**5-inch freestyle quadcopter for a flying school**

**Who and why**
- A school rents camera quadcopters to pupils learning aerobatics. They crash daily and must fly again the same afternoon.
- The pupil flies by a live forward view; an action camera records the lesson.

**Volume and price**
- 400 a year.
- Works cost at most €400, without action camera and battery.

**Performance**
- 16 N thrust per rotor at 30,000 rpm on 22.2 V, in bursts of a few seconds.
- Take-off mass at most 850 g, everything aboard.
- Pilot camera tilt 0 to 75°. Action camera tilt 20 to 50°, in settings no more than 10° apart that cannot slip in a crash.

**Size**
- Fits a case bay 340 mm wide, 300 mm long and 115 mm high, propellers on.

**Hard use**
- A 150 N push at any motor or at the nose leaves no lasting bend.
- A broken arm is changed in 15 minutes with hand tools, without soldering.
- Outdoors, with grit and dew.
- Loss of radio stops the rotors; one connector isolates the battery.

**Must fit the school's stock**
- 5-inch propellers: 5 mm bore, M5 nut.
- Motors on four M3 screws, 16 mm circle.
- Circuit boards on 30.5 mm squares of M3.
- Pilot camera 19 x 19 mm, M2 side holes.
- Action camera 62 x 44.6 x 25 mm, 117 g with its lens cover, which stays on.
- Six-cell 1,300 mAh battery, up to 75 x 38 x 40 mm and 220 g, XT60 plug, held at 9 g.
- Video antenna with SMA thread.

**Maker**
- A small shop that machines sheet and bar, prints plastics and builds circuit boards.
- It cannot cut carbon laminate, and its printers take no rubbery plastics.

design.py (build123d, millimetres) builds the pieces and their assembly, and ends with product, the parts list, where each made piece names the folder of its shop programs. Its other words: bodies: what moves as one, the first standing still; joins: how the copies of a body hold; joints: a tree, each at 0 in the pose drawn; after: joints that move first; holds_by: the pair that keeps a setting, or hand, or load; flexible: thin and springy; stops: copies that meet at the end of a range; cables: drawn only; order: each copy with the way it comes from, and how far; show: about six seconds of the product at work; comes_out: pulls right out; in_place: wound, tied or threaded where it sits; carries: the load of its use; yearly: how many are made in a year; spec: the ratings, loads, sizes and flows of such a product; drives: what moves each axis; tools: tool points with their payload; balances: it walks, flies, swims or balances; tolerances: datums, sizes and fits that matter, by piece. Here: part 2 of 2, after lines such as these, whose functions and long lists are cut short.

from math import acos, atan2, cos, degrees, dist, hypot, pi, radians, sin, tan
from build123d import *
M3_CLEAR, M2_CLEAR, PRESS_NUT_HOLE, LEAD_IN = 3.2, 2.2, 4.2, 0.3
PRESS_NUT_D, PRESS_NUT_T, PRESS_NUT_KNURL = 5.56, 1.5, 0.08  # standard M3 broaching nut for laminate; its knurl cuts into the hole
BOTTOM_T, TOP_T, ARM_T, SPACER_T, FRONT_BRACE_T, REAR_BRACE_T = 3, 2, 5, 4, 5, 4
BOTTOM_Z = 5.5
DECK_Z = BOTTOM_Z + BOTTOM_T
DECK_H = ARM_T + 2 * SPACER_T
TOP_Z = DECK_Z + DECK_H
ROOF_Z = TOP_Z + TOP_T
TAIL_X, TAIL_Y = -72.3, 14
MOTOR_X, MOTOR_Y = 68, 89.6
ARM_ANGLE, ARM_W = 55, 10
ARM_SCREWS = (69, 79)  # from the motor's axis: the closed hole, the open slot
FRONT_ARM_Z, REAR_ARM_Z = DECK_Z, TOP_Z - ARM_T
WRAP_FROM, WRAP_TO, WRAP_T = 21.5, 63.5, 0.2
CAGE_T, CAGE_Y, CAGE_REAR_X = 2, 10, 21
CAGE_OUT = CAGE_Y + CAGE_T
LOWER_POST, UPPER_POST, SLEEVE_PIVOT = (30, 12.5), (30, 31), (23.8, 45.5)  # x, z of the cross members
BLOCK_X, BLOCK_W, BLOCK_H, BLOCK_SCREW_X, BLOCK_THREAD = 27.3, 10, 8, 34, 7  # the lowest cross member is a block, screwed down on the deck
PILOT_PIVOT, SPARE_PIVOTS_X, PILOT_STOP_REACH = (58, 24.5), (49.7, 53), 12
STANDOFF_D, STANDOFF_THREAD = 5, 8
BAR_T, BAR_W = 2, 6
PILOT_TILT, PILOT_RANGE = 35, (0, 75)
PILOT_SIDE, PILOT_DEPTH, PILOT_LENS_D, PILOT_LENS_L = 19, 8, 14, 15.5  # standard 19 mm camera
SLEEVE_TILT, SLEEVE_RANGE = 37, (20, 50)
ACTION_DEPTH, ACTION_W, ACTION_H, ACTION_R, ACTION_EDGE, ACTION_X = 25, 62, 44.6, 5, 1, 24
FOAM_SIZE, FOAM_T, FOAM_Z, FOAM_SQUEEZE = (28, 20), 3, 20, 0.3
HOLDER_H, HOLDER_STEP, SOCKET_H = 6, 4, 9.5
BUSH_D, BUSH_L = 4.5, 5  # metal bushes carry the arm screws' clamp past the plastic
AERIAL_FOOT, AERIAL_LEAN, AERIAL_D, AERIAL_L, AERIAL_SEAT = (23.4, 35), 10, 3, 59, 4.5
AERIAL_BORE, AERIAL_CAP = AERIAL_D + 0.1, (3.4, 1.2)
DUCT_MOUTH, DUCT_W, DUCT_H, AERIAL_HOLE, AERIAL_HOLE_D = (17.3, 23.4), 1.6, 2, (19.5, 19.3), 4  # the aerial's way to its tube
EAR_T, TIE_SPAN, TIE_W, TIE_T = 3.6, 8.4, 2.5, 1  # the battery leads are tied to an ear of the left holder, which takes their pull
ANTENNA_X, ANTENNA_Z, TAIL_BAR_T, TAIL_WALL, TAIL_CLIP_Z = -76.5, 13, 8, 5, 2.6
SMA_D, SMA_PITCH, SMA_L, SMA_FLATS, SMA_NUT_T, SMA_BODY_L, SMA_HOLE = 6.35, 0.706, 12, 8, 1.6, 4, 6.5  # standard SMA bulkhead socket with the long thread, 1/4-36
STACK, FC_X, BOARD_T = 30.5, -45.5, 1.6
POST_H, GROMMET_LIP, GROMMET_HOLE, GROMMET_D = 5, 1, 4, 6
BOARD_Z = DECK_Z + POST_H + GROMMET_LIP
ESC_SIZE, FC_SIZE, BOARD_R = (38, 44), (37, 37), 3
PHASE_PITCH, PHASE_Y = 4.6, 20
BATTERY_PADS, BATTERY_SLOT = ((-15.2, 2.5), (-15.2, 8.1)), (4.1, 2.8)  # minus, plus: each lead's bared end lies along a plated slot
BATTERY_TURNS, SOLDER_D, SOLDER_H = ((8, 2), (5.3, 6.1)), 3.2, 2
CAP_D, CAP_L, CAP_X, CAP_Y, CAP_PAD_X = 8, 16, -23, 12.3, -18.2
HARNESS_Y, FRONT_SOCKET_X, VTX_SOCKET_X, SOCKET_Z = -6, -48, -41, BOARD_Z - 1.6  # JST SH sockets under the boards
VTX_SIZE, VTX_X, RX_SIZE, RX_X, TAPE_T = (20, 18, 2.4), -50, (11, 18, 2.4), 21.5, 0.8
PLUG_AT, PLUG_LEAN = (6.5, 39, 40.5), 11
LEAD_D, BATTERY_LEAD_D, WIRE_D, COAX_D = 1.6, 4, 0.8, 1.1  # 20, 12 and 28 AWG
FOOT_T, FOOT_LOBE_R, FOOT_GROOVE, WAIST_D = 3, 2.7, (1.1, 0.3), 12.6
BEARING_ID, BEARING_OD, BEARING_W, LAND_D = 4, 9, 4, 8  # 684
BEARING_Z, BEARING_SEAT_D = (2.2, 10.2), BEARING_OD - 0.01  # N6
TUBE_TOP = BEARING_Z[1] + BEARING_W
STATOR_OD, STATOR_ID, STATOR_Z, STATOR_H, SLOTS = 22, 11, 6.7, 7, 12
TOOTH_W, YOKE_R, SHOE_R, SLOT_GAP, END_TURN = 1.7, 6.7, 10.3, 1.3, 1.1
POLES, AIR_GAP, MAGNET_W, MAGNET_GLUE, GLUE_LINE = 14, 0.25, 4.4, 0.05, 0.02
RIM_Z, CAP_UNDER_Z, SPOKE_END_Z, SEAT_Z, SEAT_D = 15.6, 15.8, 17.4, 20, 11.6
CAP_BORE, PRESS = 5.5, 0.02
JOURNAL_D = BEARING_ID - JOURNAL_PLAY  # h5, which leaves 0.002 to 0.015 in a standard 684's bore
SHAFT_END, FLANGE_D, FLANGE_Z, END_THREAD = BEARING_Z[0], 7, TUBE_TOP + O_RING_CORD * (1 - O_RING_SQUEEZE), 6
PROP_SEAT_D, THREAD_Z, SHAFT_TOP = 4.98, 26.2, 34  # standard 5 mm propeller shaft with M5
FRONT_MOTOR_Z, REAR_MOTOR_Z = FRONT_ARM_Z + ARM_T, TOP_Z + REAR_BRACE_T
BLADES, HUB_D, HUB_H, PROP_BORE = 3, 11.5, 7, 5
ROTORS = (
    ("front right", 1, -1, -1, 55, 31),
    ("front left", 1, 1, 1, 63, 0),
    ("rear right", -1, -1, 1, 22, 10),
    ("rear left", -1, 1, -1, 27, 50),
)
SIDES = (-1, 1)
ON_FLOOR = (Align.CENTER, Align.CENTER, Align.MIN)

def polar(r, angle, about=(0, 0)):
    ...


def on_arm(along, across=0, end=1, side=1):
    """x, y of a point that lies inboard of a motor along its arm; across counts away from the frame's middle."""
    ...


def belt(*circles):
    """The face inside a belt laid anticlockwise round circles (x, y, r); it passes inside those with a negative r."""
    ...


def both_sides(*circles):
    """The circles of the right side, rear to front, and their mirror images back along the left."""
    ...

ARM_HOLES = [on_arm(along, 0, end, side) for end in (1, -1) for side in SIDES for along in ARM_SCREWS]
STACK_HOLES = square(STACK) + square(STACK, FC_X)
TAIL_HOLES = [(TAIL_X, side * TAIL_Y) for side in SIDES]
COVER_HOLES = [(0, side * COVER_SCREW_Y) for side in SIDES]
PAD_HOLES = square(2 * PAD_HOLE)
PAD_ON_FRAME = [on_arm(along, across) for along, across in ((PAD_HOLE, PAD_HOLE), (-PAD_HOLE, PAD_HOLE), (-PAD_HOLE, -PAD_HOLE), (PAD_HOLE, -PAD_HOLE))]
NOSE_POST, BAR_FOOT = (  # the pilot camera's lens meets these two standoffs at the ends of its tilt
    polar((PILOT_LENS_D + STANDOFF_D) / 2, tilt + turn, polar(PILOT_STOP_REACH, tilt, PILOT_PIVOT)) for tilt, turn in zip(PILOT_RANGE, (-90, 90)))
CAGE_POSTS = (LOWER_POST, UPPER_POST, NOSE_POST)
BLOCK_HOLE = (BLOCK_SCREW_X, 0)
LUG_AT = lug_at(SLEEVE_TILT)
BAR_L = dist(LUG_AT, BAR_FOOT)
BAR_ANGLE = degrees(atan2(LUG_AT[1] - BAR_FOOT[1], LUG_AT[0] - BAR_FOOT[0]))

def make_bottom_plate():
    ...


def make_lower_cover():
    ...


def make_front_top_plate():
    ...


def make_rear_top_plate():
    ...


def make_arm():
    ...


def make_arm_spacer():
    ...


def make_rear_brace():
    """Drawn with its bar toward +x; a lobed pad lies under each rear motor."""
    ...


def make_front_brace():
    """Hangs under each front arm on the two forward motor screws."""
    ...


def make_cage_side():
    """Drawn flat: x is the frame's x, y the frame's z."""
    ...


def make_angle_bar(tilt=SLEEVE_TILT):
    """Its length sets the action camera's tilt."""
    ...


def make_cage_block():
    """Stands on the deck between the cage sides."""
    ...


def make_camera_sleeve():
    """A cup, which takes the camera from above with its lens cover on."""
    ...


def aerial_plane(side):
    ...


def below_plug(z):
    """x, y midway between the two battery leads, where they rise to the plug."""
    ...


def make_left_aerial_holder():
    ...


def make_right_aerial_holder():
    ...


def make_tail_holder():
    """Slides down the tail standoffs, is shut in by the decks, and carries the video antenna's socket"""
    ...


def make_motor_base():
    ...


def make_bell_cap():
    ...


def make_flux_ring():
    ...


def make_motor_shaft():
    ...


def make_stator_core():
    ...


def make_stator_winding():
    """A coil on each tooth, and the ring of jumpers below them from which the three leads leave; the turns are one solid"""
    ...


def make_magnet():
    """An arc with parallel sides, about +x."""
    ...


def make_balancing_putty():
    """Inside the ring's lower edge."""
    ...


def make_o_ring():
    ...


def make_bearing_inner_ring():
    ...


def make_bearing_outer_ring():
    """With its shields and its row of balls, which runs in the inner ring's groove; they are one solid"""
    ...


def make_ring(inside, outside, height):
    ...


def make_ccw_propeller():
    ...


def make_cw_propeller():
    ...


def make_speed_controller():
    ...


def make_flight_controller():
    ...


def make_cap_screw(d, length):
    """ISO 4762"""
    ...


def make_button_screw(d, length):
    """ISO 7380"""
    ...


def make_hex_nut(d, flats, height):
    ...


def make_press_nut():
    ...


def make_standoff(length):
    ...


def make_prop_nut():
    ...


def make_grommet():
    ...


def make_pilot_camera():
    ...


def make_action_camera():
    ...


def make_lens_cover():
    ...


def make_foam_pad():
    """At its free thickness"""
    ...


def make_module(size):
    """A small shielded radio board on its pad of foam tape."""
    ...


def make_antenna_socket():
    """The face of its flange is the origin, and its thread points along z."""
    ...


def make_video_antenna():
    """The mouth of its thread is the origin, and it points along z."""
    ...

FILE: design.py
def make_cable_tie():
    """Drawn tight round the two battery leads and the ear that lies on their -y side."""
    lead, back = BATTERY_LEAD_D / 2, -BATTERY_LEAD_D / 2 - EAR_T
    corners = ((0.1 - TIE_SPAN / 2, back + 0.1, 0.1), (TIE_SPAN / 2 - 0.1, back + 0.1, 0.1), (TIE_SPAN / 2 - lead, 0, lead), (lead - TIE_SPAN / 2, 0, lead))
    with BuildPart() as tie:
        with BuildSketch():
            add(belt(*((x, y, r + TIE_T) for x, y, r in corners)))
            with Locations((1.5, back - 2)):
                RectangleRounded(4, 3.6, 0.5)
            add(belt(*corners), mode=Mode.SUBTRACT)
        extrude(amount=TIE_W / 2, both=True)
    return tie.part


def make_aerial_tube():
    with BuildPart() as tube:
        Cylinder(AERIAL_D / 2, AERIAL_L, align=ON_FLOOR)
        with Locations((0, 0, AERIAL_L - AERIAL_CAP[1])):
            Cylinder(AERIAL_CAP[0] / 2, AERIAL_CAP[1], align=ON_FLOOR)
        fillet(tube.faces().sort_by(Axis.Z)[-1].edges(), 0.4)
        Cylinder(1, AERIAL_L - 1, align=ON_FLOOR, mode=Mode.SUBTRACT)
    return tube.part


def make_solder_joint():
    with BuildPart() as joint:
        Cylinder(SOLDER_D / 2, SOLDER_H, align=ON_FLOOR)
        fillet(joint.faces().sort_by(Axis.Z)[-1].edges(), 0.45 * SOLDER_D)
    return joint.part


def make_battery_plug():
    """XT60 with its sheath; the leads enter at z = 0."""
    with BuildPart() as plug:
        for z, width, depth in ((0, 10, 5.6), (2, 10.4, 6), (4.5, 13.2, 7.2), (7, 14, 7.6), (11, 14, 7.6)):
            with BuildSketch(Plane.XY.offset(z)):
                RectangleRounded(width, depth, 2.5)
        loft(ruled=True)
        with BuildSketch(Plane.XY.offset(11)):  # the sheath's rib
            RectangleRounded(17, 9, 2)
        extrude(amount=1.5)
        for z, grow, height, mode in ((12.5, 0, 15.5, Mode.ADD), (20.5, -0.9, 7.5, Mode.SUBTRACT)):
            with BuildSketch(Plane.XY.offset(z)):
                add(belt(*both_sides((-6.6, -2.9, 1.2 + grow), (4.6, -2.9, 1.2 + grow), (6.6, -1, 1.2 + grow))))
            extrude(amount=height, mode=mode)
        with Locations([(side * 7.2 / 2, 0, 20.5) for side in SIDES]):
            Cylinder(3.5 / 2, 6.5, align=ON_FLOOR)
    return plug.part


def make_capacitor():
    with BuildPart() as capacitor:
        Cylinder(CAP_D / 2, CAP_L)
        fillet(capacitor.edges().filter_by(GeomType.CIRCLE), 0.6)
    return capacitor.part


def make_arm_wrap():
    """Tape round the arm and the three leads that lie along its +y edge."""
    width = ARM_W + LEAD_D + 0.2
    with BuildPart() as wrap:
        with BuildSketch(Plane.YZ):
            with Locations(((width - ARM_W) / 2, 0)):
                RectangleRounded(width + 2 * WRAP_T, ARM_T + 2 * WRAP_T, 2 * WRAP_T)
                Rectangle(width, ARM_T, mode=Mode.SUBTRACT)
        extrude(amount=(WRAP_TO - WRAP_FROM) / 2, both=True)
    return wrap.part


# ---------------------------------------------------------------- places

FLIP = Rot(180, 0, 0)


def heading(end, side):
    return degrees(atan2(side * sin(radians(ARM_ANGLE)), end * cos(radians(ARM_ANGLE))))


def arm_place(end, side, z):
    """On a motor's axis, with x outward along the arm."""
    return Location((end * MOTOR_X, side * MOTOR_Y, z), (0, 0, heading(end, side)))


def across(point, y, side):
    """At x, z of the cage and y from the middle on that side, with z pointing outward."""
    return Location((point[0], side * y, point[1]), (-side * 90, 0, 0))


ARMS = [arm_place(end, side, FRONT_ARM_Z if end > 0 else REAR_ARM_Z) for _, end, side, *_ in ROTORS]
MOTORS = [arm_place(end, side, FRONT_MOTOR_Z if end > 0 else REAR_MOTOR_Z) for _, end, side, *_ in ROTORS]
BELLS = [Location(motor.position, (0, 0, rotor[5])) for motor, rotor in zip(MOTORS, ROTORS)]
PROPS = [Location(motor.position + (0, 0, SEAT_Z), (0, 0, rotor[4])) for motor, rotor in zip(MOTORS, ROTORS)]
SLEEVE = Location((SLEEVE_PIVOT[0], 0, SLEEVE_PIVOT[1]), (0, -SLEEVE_TILT, 0))
PILOT = Location((PILOT_PIVOT[0], 0, PILOT_PIVOT[1]), (0, -PILOT_TILT, 0))
PLUG = Location(PLUG_AT, (0, -PLUG_LEAN, 0))
ANTENNA = Location((ANTENNA_X, 0, ANTENNA_Z), (0, -90, 0))
BRACE_Z = FRONT_ARM_Z - FRONT_BRACE_T
WASHER_T = 0.5

# ---------------------------------------------------------------- cables


def cable(d, colour, *corners, ends_on="frame"):
    """A cable from corner to corner, bent at a little over three diameters."""
    corners = [Vector(*corner) for corner in corners]
    ways = [(b - a).normalized() for a, b in zip(corners, corners[1:])]
    through = [(corners[0], ways[0])]
    for corner, before, after in zip(corners[1:], ways, ways[1:]):
        reach = 3.1 * d * tan(radians(before.get_angle(after)) / 2)
        through += [(corner - before * reach, before), (corner + after * reach, after)]
    through.append((corners[-1], ways[-1]))
    bodies = ["frame"] * (len(through) - 1) + [ends_on]
    return {"d": d, "finish": f"{colour} rubber", "through": [[body, list(at), list(way)] for body, (at, way) in zip(bodies, through)]}


def motor_lead(end, side, k):
    """From the winding down onto the foot, clear of the bell; along the arm's edge under the wrap; round the board's screw; under the strap's way to its pad."""
    foot, arm_z = (FRONT_MOTOR_Z, FRONT_ARM_Z) if end > 0 else (REAR_MOTOR_Z, REAR_ARM_Z)
    edge, under_winding, on_foot = ARM_W / 2 + LEAD_D / 2 + 0.1, foot + STATOR_Z - END_TURN - LEAD_D / 2 - 0.1, foot + FOOT_T + LEAD_D / 2
    on_edge, over_board, pad_x = arm_z + ARM_T / 2 + (k - 1) * LEAD_D, BOARD_Z + BOARD_T + 1.5 + 1.5 * k, (2.5 - k) * PHASE_PITCH
    along_arm = ((7.6 + 0.3 * k, 3.4 - 1.7 * k, under_winding), (12.4 + 0.8 * k, edge + 1.2 - 1.2 * k, on_foot), (18.6 + 0.5 * k, edge, on_edge),
                 (67, edge, on_edge), (83, edge - 0.3, over_board), (94, 4.4, over_board))
    turn_y, turn_z = (10, over_board) if k < 2 else (5.5, over_board - 2.4)
    return cable(LEAD_D, "black", *[(*on_arm(along, off, end, side), z) for along, off, z in along_arm],
                 (end * min(pad_x, 9.7), side * turn_y, turn_z), (end * min(pad_x, 10.1), side * (PHASE_Y - 3.2), BOARD_Z + BOARD_T + 2.1 + 0.2 * k),
                 (end * pad_x, side * PHASE_Y, BOARD_Z + BOARD_T + LEAD_D / 2))


def battery_lead(k):
    """From its slot in the speed controller, forward along the deck, out to the left past the cover's nut and up past the holder's ear."""
    (x, y), z, off = BATTERY_PADS[k], DECK_Z + BATTERY_LEAD_D / 2 + 0.1, (0.5 - k) * (BATTERY_LEAD_D + 0.2)
    return cable(BATTERY_LEAD_D, ("black", "dark red")[k], (x - 1.5, y, BOARD_Z - BATTERY_LEAD_D / 2), (x + 6, y, z), (*BATTERY_TURNS[k], z),
                 (below_plug(z)[0] + off, PLUG_AT[1], z), (PLUG * Pos(off, 0, 0)).position)


def capacitor_leg(k):
    y, leg_x, end_y, z = BATTERY_PADS[k][1], CAP_X + (0.5 - k) * 3.5, CAP_Y - CAP_L / 2, DECK_Z + CAP_D / 2
    over = BOARD_Z + BOARD_T + 0.6 + 0.9 * k
    return cable(0.6, "grey", (leg_x, end_y, z), (leg_x, end_y - 2.4, z), (leg_x, end_y - 2.4, over), (CAP_PAD_X, y, BOARD_Z + BOARD_T + 0.3))


def harness_wire(k, colour):
    """A loop stands up between the boards, so that either plug can be drawn and no shaking passes."""
    half, turn, run = [(-ESC_SIZE[0] / 2, SOCKET_Z)], 63.5, 3.1
    for share, turns in ((0.5, 0), (1, 1), (1, 2), (1, 1)):
        half.append(polar(share * run, 180 - turns * turn, half[-1]))
    half += [(half[0][0] + FC_X + FC_SIZE[0] / 2 - x, z) for x, z in reversed(half)]
    return cable(WIRE_D, colour, *((x, HARNESS_Y + k - 3.5, z) for x, z in half))


def front_wire(k, colour):
    """Out of the flight controller's right edge and forward under the speed controller: four to the receiver, four to the pilot camera."""
    x, column, z = FRONT_SOCKET_X + k - 3.5, k // 4, DECK_Z + 0.9 + (k % 4) * 0.85
    y, out = (k % 4) - 1.5, -FC_SIZE[1] / 2 - 3.6 + 0.9 * column
    aside, low = (1, z - 0.85) if k % 4 == 3 else (0, z)  # under the harness's socket they lie three high, with the fourth beside them
    shared = ((x, -FC_SIZE[1] / 2, SOCKET_Z), (x, out, SOCKET_Z - 0.6), (-37, out, z), (-28, -20.6 + column, z),
              (-19.5, -10.4 + 2 * column + aside, low), (-8, -7.5 + 4 * column + aside, low))
    if not column:
        return cable(WIRE_D, colour, *shared, (8, y - 5, DECK_Z + 2), (RX_X - RX_SIZE[0] / 2, y - 5, DECK_Z + 1.4))
    socket, behind = ((PILOT * Pos(-PILOT_DEPTH / 2 - back, y, 3)).position for back in (2, 6))
    return cable(WIRE_D, colour, *shared, (10, y, 12.8), (22, y, 12.8), (28, y, 20), (37, y, 18.5), (43, y, 22.5), behind, socket, ends_on="pilot camera")


def transmitter_wire(k, colour):
    """Turns forward, away from the USB plug, and comes back along the deck."""
    x, edge, z = VTX_SOCKET_X + k - 1.5, FC_SIZE[1] / 2, DECK_Z + 0.6
    return cable(WIRE_D, colour, (x, edge, SOCKET_Z), (x, edge + 3, SOCKET_Z), (x + 4.2, edge + 3, z), (x + 4.2, edge - 2, z), (x - 3, VTX_SIZE[1] / 2, z + 0.6))


def aerial_lead(side):
    """Up through the top plate, along the holder's duct and into its tube."""
    on_roof, riser = ROOF_Z + COAX_D / 2 + 0.2, (AERIAL_HOLE[0] + 0.5, side * (AERIAL_HOLE[1] - 1.1))
    tube = [(Pos(0, 0, ROOF_Z) * aerial_plane(side).offset(height).location).position for height in (on_roof - ROOF_Z, AERIAL_L)]
    return cable(COAX_D, "black", (19.6, side * RX_SIZE[1] / 2, DECK_Z + 1.5), (*riser, DECK_Z + 1.5), (*riser, on_roof), (DUCT_MOUTH[0], side * DUCT_MOUTH[1], on_roof), *tube)


def copies(name, *numbers):
    return [f"{name}-{n}" for n in numbers]


def upto(name, first, last):
    return copies(name, *range(first, last + 1))


def put(names, way=None, travel=30):
    return {"put": names, "from": list(way), "travel": travel} if way else {"put": names}


UP, DOWN, RIGHT, LEFT, AHEAD, BEHIND = (0, 0, 1), (0, 0, -1), (0, -1, 0), (0, 1, 0), (1, 0, 0), (-1, 0, 0)
LENS_WAY, SLEEVE_UP = Plane(SLEEVE).x_dir, Plane(SLEEVE).z_dir
PROP_COPIES = ("CW propeller-1", "CCW propeller-1", "CCW propeller-2", "CW propeller-2")


def magnets(n):
    return upto("Magnet", POLES * (n - 1) + 1, POLES * n)


def rotor_body(n):
    return [*(f"{name}-{n}" for name in ("Motor shaft", "Bell cap", "Flux ring", "Balancing putty", "Bearing O-ring", "Shaft washer", "Shaft screw", "Propeller nut")),
            *copies("Bearing inner ring", 2 * n - 1, 2 * n), *magnets(n), PROP_COPIES[n - 1]]


def motor_joins(n):
    return [[f"Motor shaft-{n}", f"Bell cap-{n}", "press"], [f"Flux ring-{n}", f"Bell cap-{n}", "glue"], [f"Stator core-{n}", f"Motor base-{n}", "glue"],
            *([copy, f"Flux ring-{n}", "glue"] for copy in (*magnets(n), f"Balancing putty-{n}")),
            *([f"Bearing outer ring-{k}", f"Motor base-{n}", "press"] for k in (2 * n - 1, 2 * n))]  # the inner rings slide on the shaft, between its O-ring and its end washer


def motor_steps(n):
    return [
        {"group": f"bell {n}", "steps": [
            put([f"Bell cap-{n}"]), put([f"Motor shaft-{n}"], DOWN), put([f"Flux ring-{n}"], DOWN), put(magnets(n), DOWN),
            put([f"Balancing putty-{n}"], DOWN),  # each bell is spun on its shaft and balanced to grade G6.3, which leaves 0.03 g mm
            put([f"Bearing O-ring-{n}"], DOWN)]},
        {"group": f"motor {n}", "steps": [
            put([f"Motor base-{n}"]),  # the bare base lies on the anvil, and each bearing is pressed in by its outer ring; the bell later slides in by hand
            *(put([f"Bearing outer ring-{k}", f"Bearing inner ring-{k}"], way) for k, way in ((2 * n - 1, DOWN), (2 * n, UP))),
            put([f"Stator core-{n}", f"Stator winding-{n}"], UP), put([f"@bell {n}"], UP), put([f"Shaft washer-{n}"], DOWN), put([f"Shaft screw-{n}"], DOWN)]},
    ]


if __name__ == "__main__":
    arm, spacer, cage_side, angle_bar = make_arm(), make_arm_spacer(), make_cage_side(), make_angle_bar()
    tail_standoff, cage_standoff, lug_standoff = (make_standoff(length) for length in (DECK_H, 2 * CAGE_Y, 2 * CAGE_OUT))
    base, cap, ring, shaft = make_motor_base(), make_bell_cap(), make_flux_ring(), make_motor_shaft()
    core, winding, magnet, putty, o_ring = make_stator_core(), make_stator_winding(), make_magnet(), make_balancing_putty(), make_o_ring()
    inner_ring, outer_ring = make_bearing_inner_ring(), make_bearing_outer_ring()
    cw, ccw, prop_nut = make_cw_propeller(), make_ccw_propeller(), make_prop_nut()
    m3x8, m3x12, m3x14, m3x20, m3x25, m2x6 = (make_cap_screw(*size) for size in ((3, 8), (3, 12), (3, 14), (3, 20), (3, 25), (2, 6)))
    button_5, button_8, button_14, end_screw = (make_button_screw(*size) for size in ((3, 5), (3, 8), (3, 14), (2.5, 5)))
    brace_washer, end_washer, pivot_washer = make_ring(3.2, 7, WASHER_T), make_ring(2.7, 5, WASHER_T), make_ring(2.2, 5, WASHER_T)
    press_nut, post, board_nut, grommet = make_press_nut(), make_hex_nut(3, 5.5, POST_H), make_hex_nut(3, 5.5, 2.4), make_grommet()
    wrap, tube, bush, solder = make_arm_wrap(), make_aerial_tube(), make_ring(M3_CLEAR, BUSH_D, BUSH_L), make_solder_joint()
    brace_holes = [(x, side * y) for side in SIDES for x, y in PAD_ON_FRAME[:2]]
    spacer_levels = {1: (FRONT_ARM_Z + ARM_T, TOP_Z - SPACER_T), -1: (DECK_Z, DECK_Z + SPACER_T)}
    wrap_at = Pos(-(WRAP_FROM + WRAP_TO) / 2, 0, ARM_T / 2)
    assembly = Compound(children=[
        Location((0, 0, BOTTOM_Z)) * make_bottom_plate(),  # Bottom plate-1
        Location((0, 0, BOTTOM_Z)) * make_lower_cover(),  # Lower cover-1
        Location((0, 0, TOP_Z)) * make_front_top_plate(),  # Front top plate-1
        Location((0, 0, TOP_Z)) * make_rear_top_plate(),  # Rear top plate-1
        *[place * arm for place in ARMS],  # Arm
        *[arm_place(end, side, z) * Pos(-sum(ARM_SCREWS) / 2, 0) * spacer for _, end, side, *_ in ROTORS for z in spacer_levels[end]],  # Arm spacer
        *[place * wrap_at * Rot(0 if end * side < 0 else 180, 0, 0) * wrap for place, (_, end, side, *_) in zip(ARMS, ROTORS)],  # Arm wrap
        Location((0, 0, BRACE_Z)) * make_front_brace(),  # Front brace-1
        Location((0, 0, TOP_Z), (0, 0, 180)) * make_rear_brace(),  # Rear brace-1
        *[Pos(x, y, BOTTOM_Z) * FLIP * press_nut for x, y in ARM_HOLES],  # Press nut
        *[Pos(x, y, DECK_Z) * press_nut for x, y in COVER_HOLES],  # Press nut
        *[Pos(x, y, ROOF_Z) * bush for x, y in ARM_HOLES[:4]],  # Holder bush
        *[Pos(x, y, ROOF_Z + BUSH_L) * m3x25 for x, y in ARM_HOLES[:4]],  # Front arm screw
        *[Pos(x, y, ROOF_Z) * m3x20 for x, y in ARM_HOLES[4:]],  # Rear arm screw
        *[Pos(x, y, DECK_Z) * tail_standoff for x, y in TAIL_HOLES],  # Tail standoff
        *[Pos(x, y, ROOF_Z) * m3x8 for x, y in TAIL_HOLES],  # Cap screw
        *[across(point, y, side) * m3x8 for point, y in ((SLEEVE_PIVOT, CAGE_OUT), (LUG_AT, CAGE_OUT + BAR_T)) for side in SIDES],  # Cap screw
        *[Pos(x, y, BOTTOM_Z) * FLIP * button_5 for x, y in COVER_HOLES],  # Cover screw
        *[Pos(x, y, BOTTOM_Z) * FLIP * button_8 for x, y in TAIL_HOLES],  # Button screw
        *[across(point, CAGE_OUT, side) * button_8 for side in SIDES for point in CAGE_POSTS],  # Button screw
        Pos(*BLOCK_HOLE, BOTTOM_Z) * FLIP * button_8,  # Button screw-9
        *[across(BAR_FOOT, CAGE_OUT + BAR_T, side) * m3x8 for side in SIDES],  # Bar screw
        *[Location((0, y, 0), (90, 0, 0)) * cage_side for y in (-CAGE_Y, CAGE_OUT)],  # Cage side
        *[across(point, -CAGE_Y, 1) * cage_standoff for point in (UPPER_POST, NOSE_POST, BAR_FOOT, SLEEVE_PIVOT)],  # Cage standoff
        Location((0, 0, DECK_Z)) * make_cage_block(),  # Cage block-1
        across(LUG_AT, -CAGE_OUT, 1) * lug_standoff,  # Lug standoff-1
        *[Location((BAR_FOOT[0], y, BAR_FOOT[1]), (90, 0, BAR_ANGLE)) * Pos(BAR_L / 2, 0) * angle_bar for y in (-CAGE_OUT, CAGE_OUT + BAR_T)],  # Angle bar
        SLEEVE * make_camera_sleeve(),  # Camera sleeve-1
        SLEEVE * make_foam_pad(),  # Foam pad-1
        SLEEVE * make_action_camera(),  # Action camera-1
        SLEEVE * make_lens_cover(),  # Lens cover-1
        PILOT * make_pilot_camera(),  # Pilot camera-1
        *[across(PILOT_PIVOT, PILOT_SIDE / 2, side) * pivot_washer for side in SIDES],  # Friction washer
        *[across(PILOT_PIVOT, CAGE_OUT, side) * m2x6 for side in SIDES],  # Pilot camera screw
        Location((0, 0, ROOF_Z)) * make_right_aerial_holder(),  # Right aerial holder-1
        Location((0, 0, ROOF_Z)) * make_left_aerial_holder(),  # Left aerial holder-1
        *[Pos(0, 0, ROOF_Z) * aerial_plane(side).offset(AERIAL_SEAT).location * tube for side in SIDES],  # Aerial tube
        Location((TAIL_X, 0, DECK_Z)) * make_tail_holder(),  # Tail holder-1
        ANTENNA * Location((0, 0, -TAIL_WALL), (0, 0, 30)) * make_antenna_socket(),  # Antenna socket-1
        ANTENNA * make_hex_nut(SMA_D, SMA_FLATS, SMA_NUT_T),  # Antenna nut-1
        ANTENNA * Pos(0, 0, SMA_NUT_T) * make_video_antenna(),  # Video antenna-1
        Location((0, 0, BOARD_Z)) * make_speed_controller(),  # Speed controller-1
        *[Pos((k - 2.5) * PHASE_PITCH, side * PHASE_Y, BOARD_Z + BOARD_T) * solder for side in SIDES for k in range(6)],  # Solder joint
        Location((FC_X, 0, BOARD_Z)) * make_flight_controller(),  # Flight controller-1
        *[Pos(x, y, BOTTOM_Z) * FLIP * button_14 for x, y in STACK_HOLES],  # Board screw
        *[Location((x, y, DECK_Z), (0, 0, 30)) * post for x, y in STACK_HOLES],  # Board post
        *[Pos(x, y, BOARD_Z) * grommet for x, y in STACK_HOLES],  # Grommet
        *[Location((x, y, BOARD_Z + BOARD_T + GROMMET_LIP), (0, 0, 30)) * board_nut for x, y in STACK_HOLES],  # Board nut
        Location((VTX_X, 0, DECK_Z)) * make_module(VTX_SIZE),  # Video transmitter-1
        Location((RX_X, 0, DECK_Z)) * make_module(RX_SIZE),  # Receiver-1
        Location((CAP_X, CAP_Y, DECK_Z + CAP_D / 2), (90, 0, 0)) * make_capacitor(),  # Capacitor-1
        PLUG * make_battery_plug(),  # Battery plug-1
        Pos(*below_plug(ROOF_Z + HOLDER_H / 2), ROOF_Z + HOLDER_H / 2) * make_cable_tie(),  # Cable tie-1
        *[place * base for place in MOTORS],  # Motor base
        *[place * core for place in MOTORS],  # Stator core
        *[place * winding for place in MOTORS],  # Stator winding
        *[place * Pos(0, 0, z) * outer_ring for place in MOTORS for z in BEARING_Z],  # Bearing outer ring
        *[place * Pos(0, 0, z) * inner_ring for place in MOTORS for z in BEARING_Z],  # Bearing inner ring
        *[place * shaft for place in BELLS],  # Motor shaft
        *[place * cap for place in BELLS],  # Bell cap
        *[place * ring for place in BELLS],  # Flux ring
        *[place * Rot(0, 0, k * 360 / POLES) * magnet for place in BELLS for k in range(POLES)],  # Magnet
        *[place * putty for place in BELLS],  # Balancing putty
        *[place * Pos(0, 0, (TUBE_TOP + FLANGE_Z) / 2) * o_ring for place in BELLS],  # Bearing O-ring
        *[place * Pos(0, 0, SHAFT_END) * FLIP * end_washer for place in BELLS],  # Shaft washer
        *[place * Pos(0, 0, SHAFT_END - WASHER_T) * FLIP * end_screw for place in BELLS],  # Shaft screw
        *[PROPS[k] * cw for k in (0, 3)],  # CW propeller
        *[PROPS[k] * ccw for k in (1, 2)],  # CCW propeller
        *[place * Pos(0, 0, HUB_H) * prop_nut for place in PROPS],  # Propeller nut
        *[Pos(x, side * y, FRONT_ARM_Z) * FLIP * m3x8 for side in SIDES for x, y in PAD_ON_FRAME[2:]],  # Front motor screw
        *[Pos(x, y, BRACE_Z) * FLIP * brace_washer for x, y in brace_holes],  # Brace washer
        *[Pos(x, y, BRACE_Z - WASHER_T) * FLIP * m3x14 for x, y in brace_holes],  # Front brace screw
        *[Pos(-x, side * y, REAR_ARM_Z) * FLIP * m3x12 for side in SIDES for x, y in PAD_ON_FRAME],  # Rear motor screw
    ])

LAMINATE = {"material": "phenolic laminate", "finish": "#2a2b2d plastic"}
FRAME_ALLOY = {"material": "aluminium 7075-T6", "finish": "#2a2b2d anodised aluminium"}
BLACK_ALLOY = {"material": "aluminium 7075-T6", "finish": "#1d1d1f anodised aluminium"}
PRINTED = {"material": "PETG", "finish": "#1b1c1e plastic"}
BLACK_STEEL = {"finish": "blackened steel"}
STATOR = "wound stator 2207, 12 slots, 1600 rpm/V, 35 A"
ACTION_CAMERA = "action camera 62 x 44.6 x 25, self-contained, with snap-on lens cover"
BAR_SCREWS, BAR_SCREW_OUT = ("right bar screw", "left bar screw"), 360 * 17


def made(name, kind, **more):
    return {name: {"folder": name.lower().replace(" ", "_"), **kind, **more}}


def thread(d, pitch, start, end, male=False):
    return {"male": male, "d": d, "pitch": pitch, "from": list(start), "to": list(end)}


def standoff(length, grams):
    depth = min(STANDOFF_THREAD, length / 2)
    return {"bought": f"knurled round standoff M3 x {length}, {STANDOFF_D} across, aluminium", "material": "aluminium", "finish": "#1d1d1f anodised aluminium", "grams": grams,
            "threads": [thread(3, 0.5, (0, 0, 0), (0, 0, depth)), thread(3, 0.5, (0, 0, length), (0, 0, length - depth))]}


def propeller(hand):
    return {"bought": f"propeller 5 x 4 x 3, {hand}, balanced, 5 mm bore", "material": "PA6-GF30", "finish": "#202124 plastic", "grams": 3.2}


product = {
    "name": "5-inch freestyle FPV quadcopter",
    "yearly": 400,
    "balances": True,  # it flies; set down level, it rocks back 1.5 degrees onto its tail screws
    "pieces": {
        **made("Bottom plate", LAMINATE), **made("Lower cover", LAMINATE), **made("Front top plate", LAMINATE), **made("Rear top plate", LAMINATE),
        **made("Arm spacer", LAMINATE), **made("Front brace", LAMINATE), **made("Rear brace", LAMINATE), **made("Angle bar", LAMINATE),
        **made("Arm", FRAME_ALLOY), **made("Cage side", FRAME_ALLOY),
        **made("Cage block", BLACK_ALLOY, material="aluminium 6061-T6", threads=[
            thread(3, 0.5, (*BLOCK_HOLE, 0), (*BLOCK_HOLE, BLOCK_H)),
            *(thread(3, 0.5, *((LOWER_POST[0], side * y, LOWER_POST[1] - DECK_Z) for y in (CAGE_Y, CAGE_Y - BLOCK_THREAD))) for side in SIDES)]),
        **made("Camera sleeve", PRINTED, finish="#ee1520 plastic"),
        **made("Right aerial holder", PRINTED), **made("Left aerial holder", PRINTED), **made("Tail holder", PRINTED),
        **made("Motor base", BLACK_ALLOY, threads=[thread(3, 0.5, (x, y, 0), (x, y, FOOT_T)) for x, y in PAD_HOLES]),
        **made("Bell cap", {"material": "aluminium 6061-T6", "finish": "#c8102a anodised aluminium"}),  # its hub stands under lasting hoop stress, which cracks 7075 in the damp
        **made("Flux ring", {"material": "mild steel S235", "finish": "#26272a paint"}),
        **made("Motor shaft", {"material": "stainless steel 420", "finish": "stainless steel"}, threads=[
            thread(5, 0.8, (0, 0, SHAFT_TOP), (0, 0, THREAD_Z), male=True), thread(2.5, 0.45, (0, 0, SHAFT_END), (0, 0, SHAFT_END + END_THREAD))]),
        **made("Speed controller", {"material": "FR4", "finish": "black plastic"}),
        **made("Flight controller", {"material": "FR4", "finish": "black plastic"}),
        "Stator core": {"bought": STATOR, "material": "electrical steel", "finish": "#2f5a45 paint", "grams": 7.5},
        "Stator winding": {"bought": STATOR, "material": "copper", "finish": "copper", "grams": 4.5},
        "Magnet": {"bought": "arc magnet N52SH, 7 x 4.4 x 1.1", "material": "neodymium", "finish": "chrome", "grams": 0.26},
        "Balancing putty": {"bought": "two-part epoxy balancing putty", "material": "epoxy", "finish": "#2f6fb5 plastic", "grams": 0.01},
        "Bearing O-ring": {"bought": "ORING 4x1, silicone", "material": "silicone"},

        "CW propeller": propeller("clockwise"), "CCW propeller": propeller("anticlockwise"),
        "Tail standoff": standoff(DECK_H, 0.45), "Cage standoff": standoff(2 * CAGE_Y, 0.7), "Lug standoff": standoff(2 * CAGE_OUT, 0.9),
        "Bearing outer ring": {"bought": "BEARING 684"},
        "Bearing inner ring": {"bought": "BEARING 684"},
        "Shaft washer": {"bought": "small washer 2.7 x 5 x 0.5, ISO 7092", "material": "steel", "finish": "stainless steel", "grams": 0.05},
        "Shaft screw": {"bought": "ISO7380 M2.5x5, thread lock"},
        "Propeller nut": {"bought": "flanged nylon-insert locknut M5, low, aluminium", "material": "aluminium", "finish": "#1d1d1f paint", "grams": 0.6,
                          "threads": [thread(5, 0.8, (0, 0, 0), (0, 0, 5.7))]},
        # Screws that are undone in the field, or that pass a printed piece, are locked by a patch
        "Front arm screw": {"bought": "ISO4762 M3x25, nylon patch", **BLACK_STEEL},
        "Rear arm screw": {"bought": "ISO4762 M3x20, nylon patch", **BLACK_STEEL},
        "Front brace screw": {"bought": "ISO4762 M3x14, thread lock", **BLACK_STEEL},
        "Rear motor screw": {"bought": "ISO4762 M3x12, thread lock", **BLACK_STEEL},
        "Front motor screw": {"bought": "ISO4762 M3x8, thread lock", **BLACK_STEEL},
        "Cap screw": {"bought": "ISO4762 M3x8, nylon patch", **BLACK_STEEL},
        "Button screw": {"bought": "ISO7380 M3x8, thread lock", **BLACK_STEEL},
        "Cover screw": {"bought": "ISO7380 M3x5, thread lock", **BLACK_STEEL},
        "Bar screw": {"bought": "ISO4762 M3x8, nylon patch", **BLACK_STEEL},
        "Board screw": {"bought": "ISO7380 M3x14", **BLACK_STEEL},
        "Pilot camera screw": {"bought": "ISO4762 M2x6", **BLACK_STEEL},
        "Press nut": {"bought": "broaching nut M3 for laminate, knurled shank 1.5 long, for a 4.2 hole", "material": "steel", "finish": "zinc steel", "grams": 0.27,
                      "threads": [thread(3, 0.5, (0, 0, PRESS_NUT_T), (0, 0, -PRESS_NUT_T))]},
        "Holder bush": {"bought": "round spacer 3.2 x 4.5 x 5, aluminium", "material": "aluminium", "finish": "#1d1d1f anodised aluminium", "grams": 0.1},
        "Brace washer": {"bought": "ISO7089 M3"},
        "Friction washer": {"bought": "self-adhesive nylon washer 2.2 x 5 x 0.5", "material": "PA6", "finish": "black plastic", "grams": 0.01},
        "Board post": {"bought": "nylon hex spacer M3 x 5, tapped through", "material": "PA6", "finish": "black plastic", "grams": 0.1,
                       "threads": [thread(3, 0.5, (0, 0, 0), (0, 0, POST_H))]},
        "Board nut": {"bought": "nylon nut M3", "material": "PA6", "finish": "black plastic", "grams": 0.05, "threads": [thread(3, 0.5, (0, 0, 0), (0, 0, 2.4))]},
        "Grommet": {"bought": "silicone board grommet M3 for a 4 mm hole", "material": "silicone", "finish": "#56657a rubber", "grams": 0.06},
        "Arm wrap": {"bought": "black PVC tape, 0.2 thick", "material": "PVC", "finish": "#2a2b2d plastic", "grams": 0.4, "flexible": True},
        "Foam pad": {"bought": "self-adhesive soft EPDM foam tape 20 x 3, cut to length", "material": "foam", "finish": "black rubber", "grams": 0.2},
        "Solder joint": {"bought": "solder wire SAC305", "material": "tin", "finish": "chrome", "grams": 0.07},
        "Aerial tube": {"bought": "aerial tube 3 x 2, capped", "material": "PA6", "finish": "black plastic", "grams": 0.3},
        "Pilot camera": {"bought": "analogue FPV camera 19 x 19, 5 V 0.6 W", "material": "ABS", "finish": "black plastic", "grams": 6,
                         "threads": [thread(2, 0.4, (0, side * PILOT_SIDE / 2, 0), (0, side * (PILOT_SIDE / 2 - 4), 0)) for side in SIDES]},
        "Action camera": {"bought": ACTION_CAMERA, "material": "PC", "finish": "#2b2c2e plastic", "grams": 110},
        "Lens cover": {"bought": ACTION_CAMERA, "material": "PC", "finish": "#1b1c1e plastic", "grams": 7},
        "Video transmitter": {"bought": "video transmitter module 5.8 GHz, 5 V 2 W, on foam tape", "material": "FR4", "finish": "#1b1c1e plastic", "grams": 2.5},
        "Receiver": {"bought": "radio receiver module 2.4 GHz, 5 V 0.2 W, on foam tape", "material": "FR4", "finish": "#1b1c1e plastic", "grams": 1.5},
        "Antenna socket": {"bought": "SMA bulkhead socket on a pigtail", "material": "brass", "finish": "brass", "grams": 2.5,
                           "threads": [thread(SMA_D, SMA_PITCH, (0, 0, SMA_L), (0, 0, 0), male=True)]},
        "Antenna nut": {"bought": "SMA bulkhead nut", "material": "brass", "finish": "brass", "grams": 0.3,
                        "threads": [thread(SMA_D, SMA_PITCH, (0, 0, 0), (0, 0, SMA_NUT_T))]},
        "Video antenna": {"bought": "stubby circular video antenna 5.8 GHz, SMA", "material": "PC", "finish": "#2b2c2e plastic", "grams": 4,
                          "threads": [thread(SMA_D, SMA_PITCH, (0, 0, 0), (0, 0, 6))]},
        "Cable tie": {"bought": "cable tie 2.5 x 100, cut short", "material": "PA6", "finish": "black plastic", "grams": 0.1, "flexible": True},
        "Battery plug": {"bought": "XT60 plug with sheath, 60 A lasting, 180 A for ten seconds", "material": "PA6", "finish": "#55575a plastic", "grams": 4.5},
        "Capacitor": {"bought": "polymer capacitor 470 uF 35 V, 15 mOhm, 8 x 16", "material": "aluminium", "finish": "black plastic", "grams": 1.5},
    },
    "bodies": {
        "frame": ["Bottom plate-1"],
        **{f"{rotor[0]} rotor": rotor_body(n) for n, rotor in enumerate(ROTORS, 1)},
        "pilot camera": ["Pilot camera-1", *copies("Friction washer", 1, 2), *copies("Pilot camera screw", 1, 2)],
        "sleeve": ["Camera sleeve-1", "Foam pad-1", "Action camera-1", "Lens cover-1", "Cage standoff-4", "Lug standoff-1", *copies("Angle bar", 1, 2), *upto("Cap screw", 3, 6)],
        "right bar screw": ["Bar screw-1"],
        "left bar screw": ["Bar screw-2"],
    },
    "joins": [
        *(join for n in range(1, 5) for join in motor_joins(n)),
        *([nut, "Bottom plate-1", "press"] for nut in upto("Press nut", 1, 10)),
        *([f"Arm wrap-{n}", f"Arm-{n}", "glue"] for n in range(1, 5)),  # the tape's own adhesive
        *([copy, "Bottom plate-1", "glue"] for copy in ("Video transmitter-1", "Receiver-1", "Capacitor-1")),  # foam tape, and a bead of silicone
        ["Aerial tube-1", "Right aerial holder-1", "glue"], ["Aerial tube-2", "Left aerial holder-1", "glue"],
        ["Cable tie-1", "Left aerial holder-1", "tie"], ["Lens cover-1", "Action camera-1", "snap"], ["Action camera-1", "Camera sleeve-1", "snap"],
        ["Cage standoff-4", "Camera sleeve-1", "press"], ["Lug standoff-1", "Camera sleeve-1", "press"],
        ["Foam pad-1", "Camera sleeve-1", "glue"], *([washer, "Pilot camera-1", "glue"] for washer in copies("Friction washer", 1, 2)),  # their own adhesive
        *([joint, "Speed controller-1", "solder"] for joint in upto("Solder joint", 1, 12)),
    ],
    "joints": [
        *({"name": f"{name} rotor", "type": "hinge", "on": "frame", "moves": f"{name} rotor", "at": list(motor.position), "axis": [0, 0, turn]}
          for (name, _, _, turn, *_), motor in zip(ROTORS, MOTORS)),
        # Set with its screws slackened
        {"name": "pilot camera tilt", "type": "hinge", "on": "frame", "moves": "pilot camera", "at": list(PILOT.position), "axis": [0, -1, 0],
         "range": [tilt - PILOT_TILT for tilt in PILOT_RANGE], "holds_by": ["Pilot camera screw-1", "Cage side-1"]},
        *({"name": name, "type": "screw", "on": "frame", "moves": name, "at": list(across(BAR_FOOT, CAGE_OUT, side).position),
           "axis": [0, side, 0], "pitch": 0.5, "range": [0, BAR_SCREW_OUT], "comes_out": True} for name, side in zip(BAR_SCREWS, SIDES)),
        # The pivot's screws clamp the cage sides on the sleeve's standoff, and hold any tilt while the bars are changed.
        {"name": "action camera tilt", "type": "hinge", "on": "frame", "moves": "sleeve", "at": list(SLEEVE.position), "axis": [0, -1, 0],
         "range": [tilt - SLEEVE_TILT for tilt in SLEEVE_RANGE], "after": dict.fromkeys(BAR_SCREWS, BAR_SCREW_OUT),
         "holds_by": ["Cap screw-3", "Cage side-1"]},
    ],
    "stops": [
        {"joint": "pilot camera tilt", "at": PILOT_RANGE[0] - PILOT_TILT, "between": ["Pilot camera-1", "Cage standoff-2"]},
        {"joint": "pilot camera tilt", "at": PILOT_RANGE[1] - PILOT_TILT, "between": ["Pilot camera-1", "Cage standoff-3"]},
        {"joint": "action camera tilt", "at": SLEEVE_RANGE[0] - SLEEVE_TILT, "between": ["Camera sleeve-1", "Cage standoff-1"]},
        {"joint": "action camera tilt", "at": SLEEVE_RANGE[1] - SLEEVE_TILT, "between": ["Camera sleeve-1", "Cage standoff-1"]},
    ],
    # 6 N mm an ampere: 15 A lasting, 33 A peak; 30,000 rpm under load
    "drives": [{"joint": f"{rotor[0]} rotor", "by": [f"Stator core-{n}", f"Flux ring-{n}"], "rated": 0.09, "peak": 0.2, "speed": 30000 * 6} for n, rotor in enumerate(ROTORS, 1)],
    # The six-cell pack is strapped on the deck for flight, and is not fitted here; its two 20 mm straps go loose with the frame. The deck takes one 75 long at any tilt of the sleeve
    "tools": [{"on": "Front top plate-1", "at": [-25, 0, ROOF_Z], "payload_kg": 0.22}],
    # Rails
    #   22.2 V (25.2 V full) from the pack by the XT60 plug and two 12 AWG leads to the speed controller: 60 A lasting, 133 A at full throttle,
    #   which would empty the pack in 35 s. The capacitor and a 32.5 V clamp lie across the rail, and the bridges are 40 V parts
    #   22.2 V, 1 A by the harness to the flight controller, with four throttle lines and the current signal
    #   5 V, 2 A from the flight controller's converter to receiver, pilot camera and video transmitter; 3.3 V for its own chips
    # Each motor: one bridge of the speed controller, by three 20 AWG leads. Position from back EMF, braking by the bridge.
    #   At 33 A a bridge loses 5.5 W, in the propellers' wash; its processor cuts the throttle back from 120 C
    # Stop: the radio disarms, loss of signal cuts the motors, and the plug isolates all. There is no fuse; the flight controller watches the pack's volts and current
    # Thick leads are soldered. Thin ones end in keyed JST SH plugs, which lie in their sockets and aren't drawn
    "cables": [
        *(motor_lead(end, side, k) for _, end, side, *_ in ROTORS for k in range(3)),
        *(lead(k) for lead in (battery_lead, capacitor_leg) for k in range(2)),
        *(harness_wire(k, colour) for k, colour in enumerate(("red", "black", "white", "green", "blue", "yellow", "orange", "grey"))),
        *(front_wire(k, colour) for k, colour in enumerate(("black", "green", "red", "white", "black", "blue", "red", "yellow"))),
        *(transmitter_wire(k, colour) for k, colour in enumerate(("red", "black", "yellow", "white"))),
        *(aerial_lead(side) for side in SIDES),
        cable(COAX_D, "black", (VTX_X - VTX_SIZE[0] / 2, 0, DECK_Z + 1.6), (-61.5, 0, DECK_Z + 1.6), (-66, 0, ANTENNA_Z), (ANTENNA_X + TAIL_WALL + SMA_BODY_L, 0, ANTENNA_Z)),
    ],
    "order": [
        *(step for n in range(1, 5) for step in motor_steps(n)),
        {"group": "pilot camera", "steps": [put(["Pilot camera-1"]), put(["Friction washer-1"], RIGHT), put(["Friction washer-2"], LEFT)]},
        {"group": "cage", "steps": [
            put(["Cage side-1"]), put(["Cage block-1", *upto("Cage standoff", 1, 3)], LEFT), put(upto("Button screw", 3, 5), RIGHT), put(["@pilot camera"], LEFT),
            put(["Cage side-2"], LEFT), put(upto("Button screw", 6, 8), LEFT), put(["Pilot camera screw-1"], RIGHT), put(["Pilot camera screw-2"], LEFT)]},
        {"group": "sleeve", "steps": [
            put(["Camera sleeve-1"]), {"put": ["Foam pad-1"], "path": [list(2 * FOAM_T * LENS_WAY), list(2 * ACTION_H * SLEEVE_UP)]},
            put(["Cage standoff-4", "Lug standoff-1"], LEFT, 45), put(copies("Angle bar", 1, 2), DOWN), put(["Cap screw-5"], RIGHT), put(["Cap screw-6"], LEFT)]},
        {"group": "action camera", "steps": [put(["Action camera-1"]), put(["Lens cover-1"], LENS_WAY)]},
        {"group": "speed controller", "steps": [put(["Speed controller-1"]), put(upto("Grommet", 1, 4), UP)]},
        {"group": "flight controller", "steps": [put(["Flight controller-1"]), put(upto("Grommet", 5, 8), UP)]},
        {"group": "tail", "steps": [put(["Tail holder-1"]), put(["Antenna socket-1"], AHEAD), put(["Antenna nut-1"], BEHIND)]},
        {"group": "front arms", "steps": [
            put(["Front brace-1"]), put(copies("Arm", 1, 2), UP), put(["@motor 1"], UP), put(["@motor 2"], UP),
            put([*upto("Front motor screw", 1, 4), *upto("Brace washer", 1, 4)], DOWN), put(upto("Front brace screw", 1, 4), DOWN),
            {"put": copies("Arm wrap", 1, 2), "in_place": "wound"}]},
        {"group": "rear arms", "steps": [
            put(["Rear brace-1"]), put(copies("Arm", 3, 4), DOWN), put(["@motor 3"], UP), put(["@motor 4"], UP), put(upto("Rear motor screw", 1, 8), DOWN),
            {"put": copies("Arm wrap", 3, 4), "in_place": "wound"}]},
        put(["Bottom plate-1"]),
        put(upto("Press nut", 1, 8), DOWN), put(copies("Press nut", 9, 10), UP),
        put(["Lower cover-1"], DOWN), put(copies("Cover screw", 1, 2), DOWN),
        put(copies("Tail standoff", 1, 2), UP), put(copies("Button screw", 1, 2), DOWN),
        put(["@tail"], UP), put(["Video antenna-1"], BEHIND),
        put(upto("Board screw", 1, 8), DOWN), put(upto("Board post", 1, 8), UP),
        put(["Video transmitter-1", "Receiver-1", "Capacitor-1"], UP),
        put(["@speed controller"], UP), put(["@flight controller"], UP), put(upto("Board nut", 1, 8), UP),
        put(["@cage"], UP, 40), put(["Button screw-9"], DOWN),
        # The deck lies in a jig that carries the motors. Eight guide pins, screwed into the press nuts, locate all that is stacked; each then gives way to its screw
        put(["@front arms"], UP, 45), put(copies("Arm spacer", 1, 3, 5, 7), UP, 45), put(copies("Arm spacer", 2, 4, 6, 8), UP, 45), put(["@rear arms"], UP, 45),
        put(upto("Solder joint", 1, 12), UP),  # the leads are soldered while the deck is open
        {"put": ["Front top plate-1"], "path": [[0, 0, TOP_T + 0.1], [-12, 0, 0], [0, 0, 50]]}, put(["Rear top plate-1"], UP, 45),
        put(["Right aerial holder-1", "Left aerial holder-1"], UP), put(upto("Holder bush", 1, 4), UP),
        put([*upto("Front arm screw", 1, 4), *upto("Rear arm screw", 1, 4), *copies("Cap screw", 1, 2)], UP, 45),
        put(["@sleeve"], UP, 45), put(["Cap screw-3", "Bar screw-1"], RIGHT), put(["Cap screw-4", "Bar screw-2"], LEFT),
        put(copies("Aerial tube", 1, 2), aerial_plane(1).z_dir, 70),
        put(["Battery plug-1"], LEFT), {"put": ["Cable tie-1"], "in_place": "tied"},
        put(list(PROP_COPIES), UP), put(upto("Propeller nut", 1, 4), UP),
        put(["@action camera"], SLEEVE_UP, 60),
    ],
    "show": [
        {"move": {"pilot camera tilt": -30}, "seconds": 0.7},
        {"move": {"pilot camera tilt": 15}, "seconds": 0.9},
        {"move": {f"{rotor[0]} rotor": 360 for rotor in ROTORS}, "seconds": 1},
        {"move": {f"{rotor[0]} rotor": 3960 for rotor in ROTORS}, "seconds": 3.3, "steady": True},
    ],
    # Held so, the cap keeps its press on the shaft, the bearings theirs in the base (N6), the journal its play, and the O-ring its squeeze
    "tolerances": {"Bell cap": {"features": [{"at": [0, 0, SEAT_Z - 2], "size": "H6"}]},
                   "Motor base": {"features": [*({"at": [0, 0, z + BEARING_W / 2], "size": "JS6"} for z in BEARING_Z),
                                               *({"at": [(LAND_D + BEARING_OD) / 4, 0, z], "place": 0.02} for z in (BEARING_Z[0] + BEARING_W, BEARING_Z[1]))]},
                   "Motor shaft": {"features": [*({"at": [d / 2, 0, z], "size": band} for d, z, band in ((CAP_BORE + PRESS, SEAT_Z - 2, "js5"), (JOURNAL_D, STATOR_Z, "h5"))),
                                                *({"at": [r, 0, z], "place": 0.02} for r, z in ((JOURNAL_D / 2 - 0.5, SHAFT_END), (FLANGE_D / 2 - 0.5, FLANGE_Z)))]}},
    "carries": [{"on": ["Front top plate-1"], "newtons": 20}],  # the pack at 9 g
    # The mass is an estimate, with the action camera and without the pack; each rotor pulls 16 N at 30,000 rpm
    "spec": {"grams": 534, "volts": 22.2, "rpm": 30000, "use": "outdoor",
             "mates": [["Arm-1", "PCD 16"], ["Motor shaft-1", "M5"], ["Bottom plate-1", "holes 30.5"]],
             "loads": [{"on": f"Motor shaft-{n}", "newtons": 16, "way": list(UP)} for n in range(1, 5)]},
}
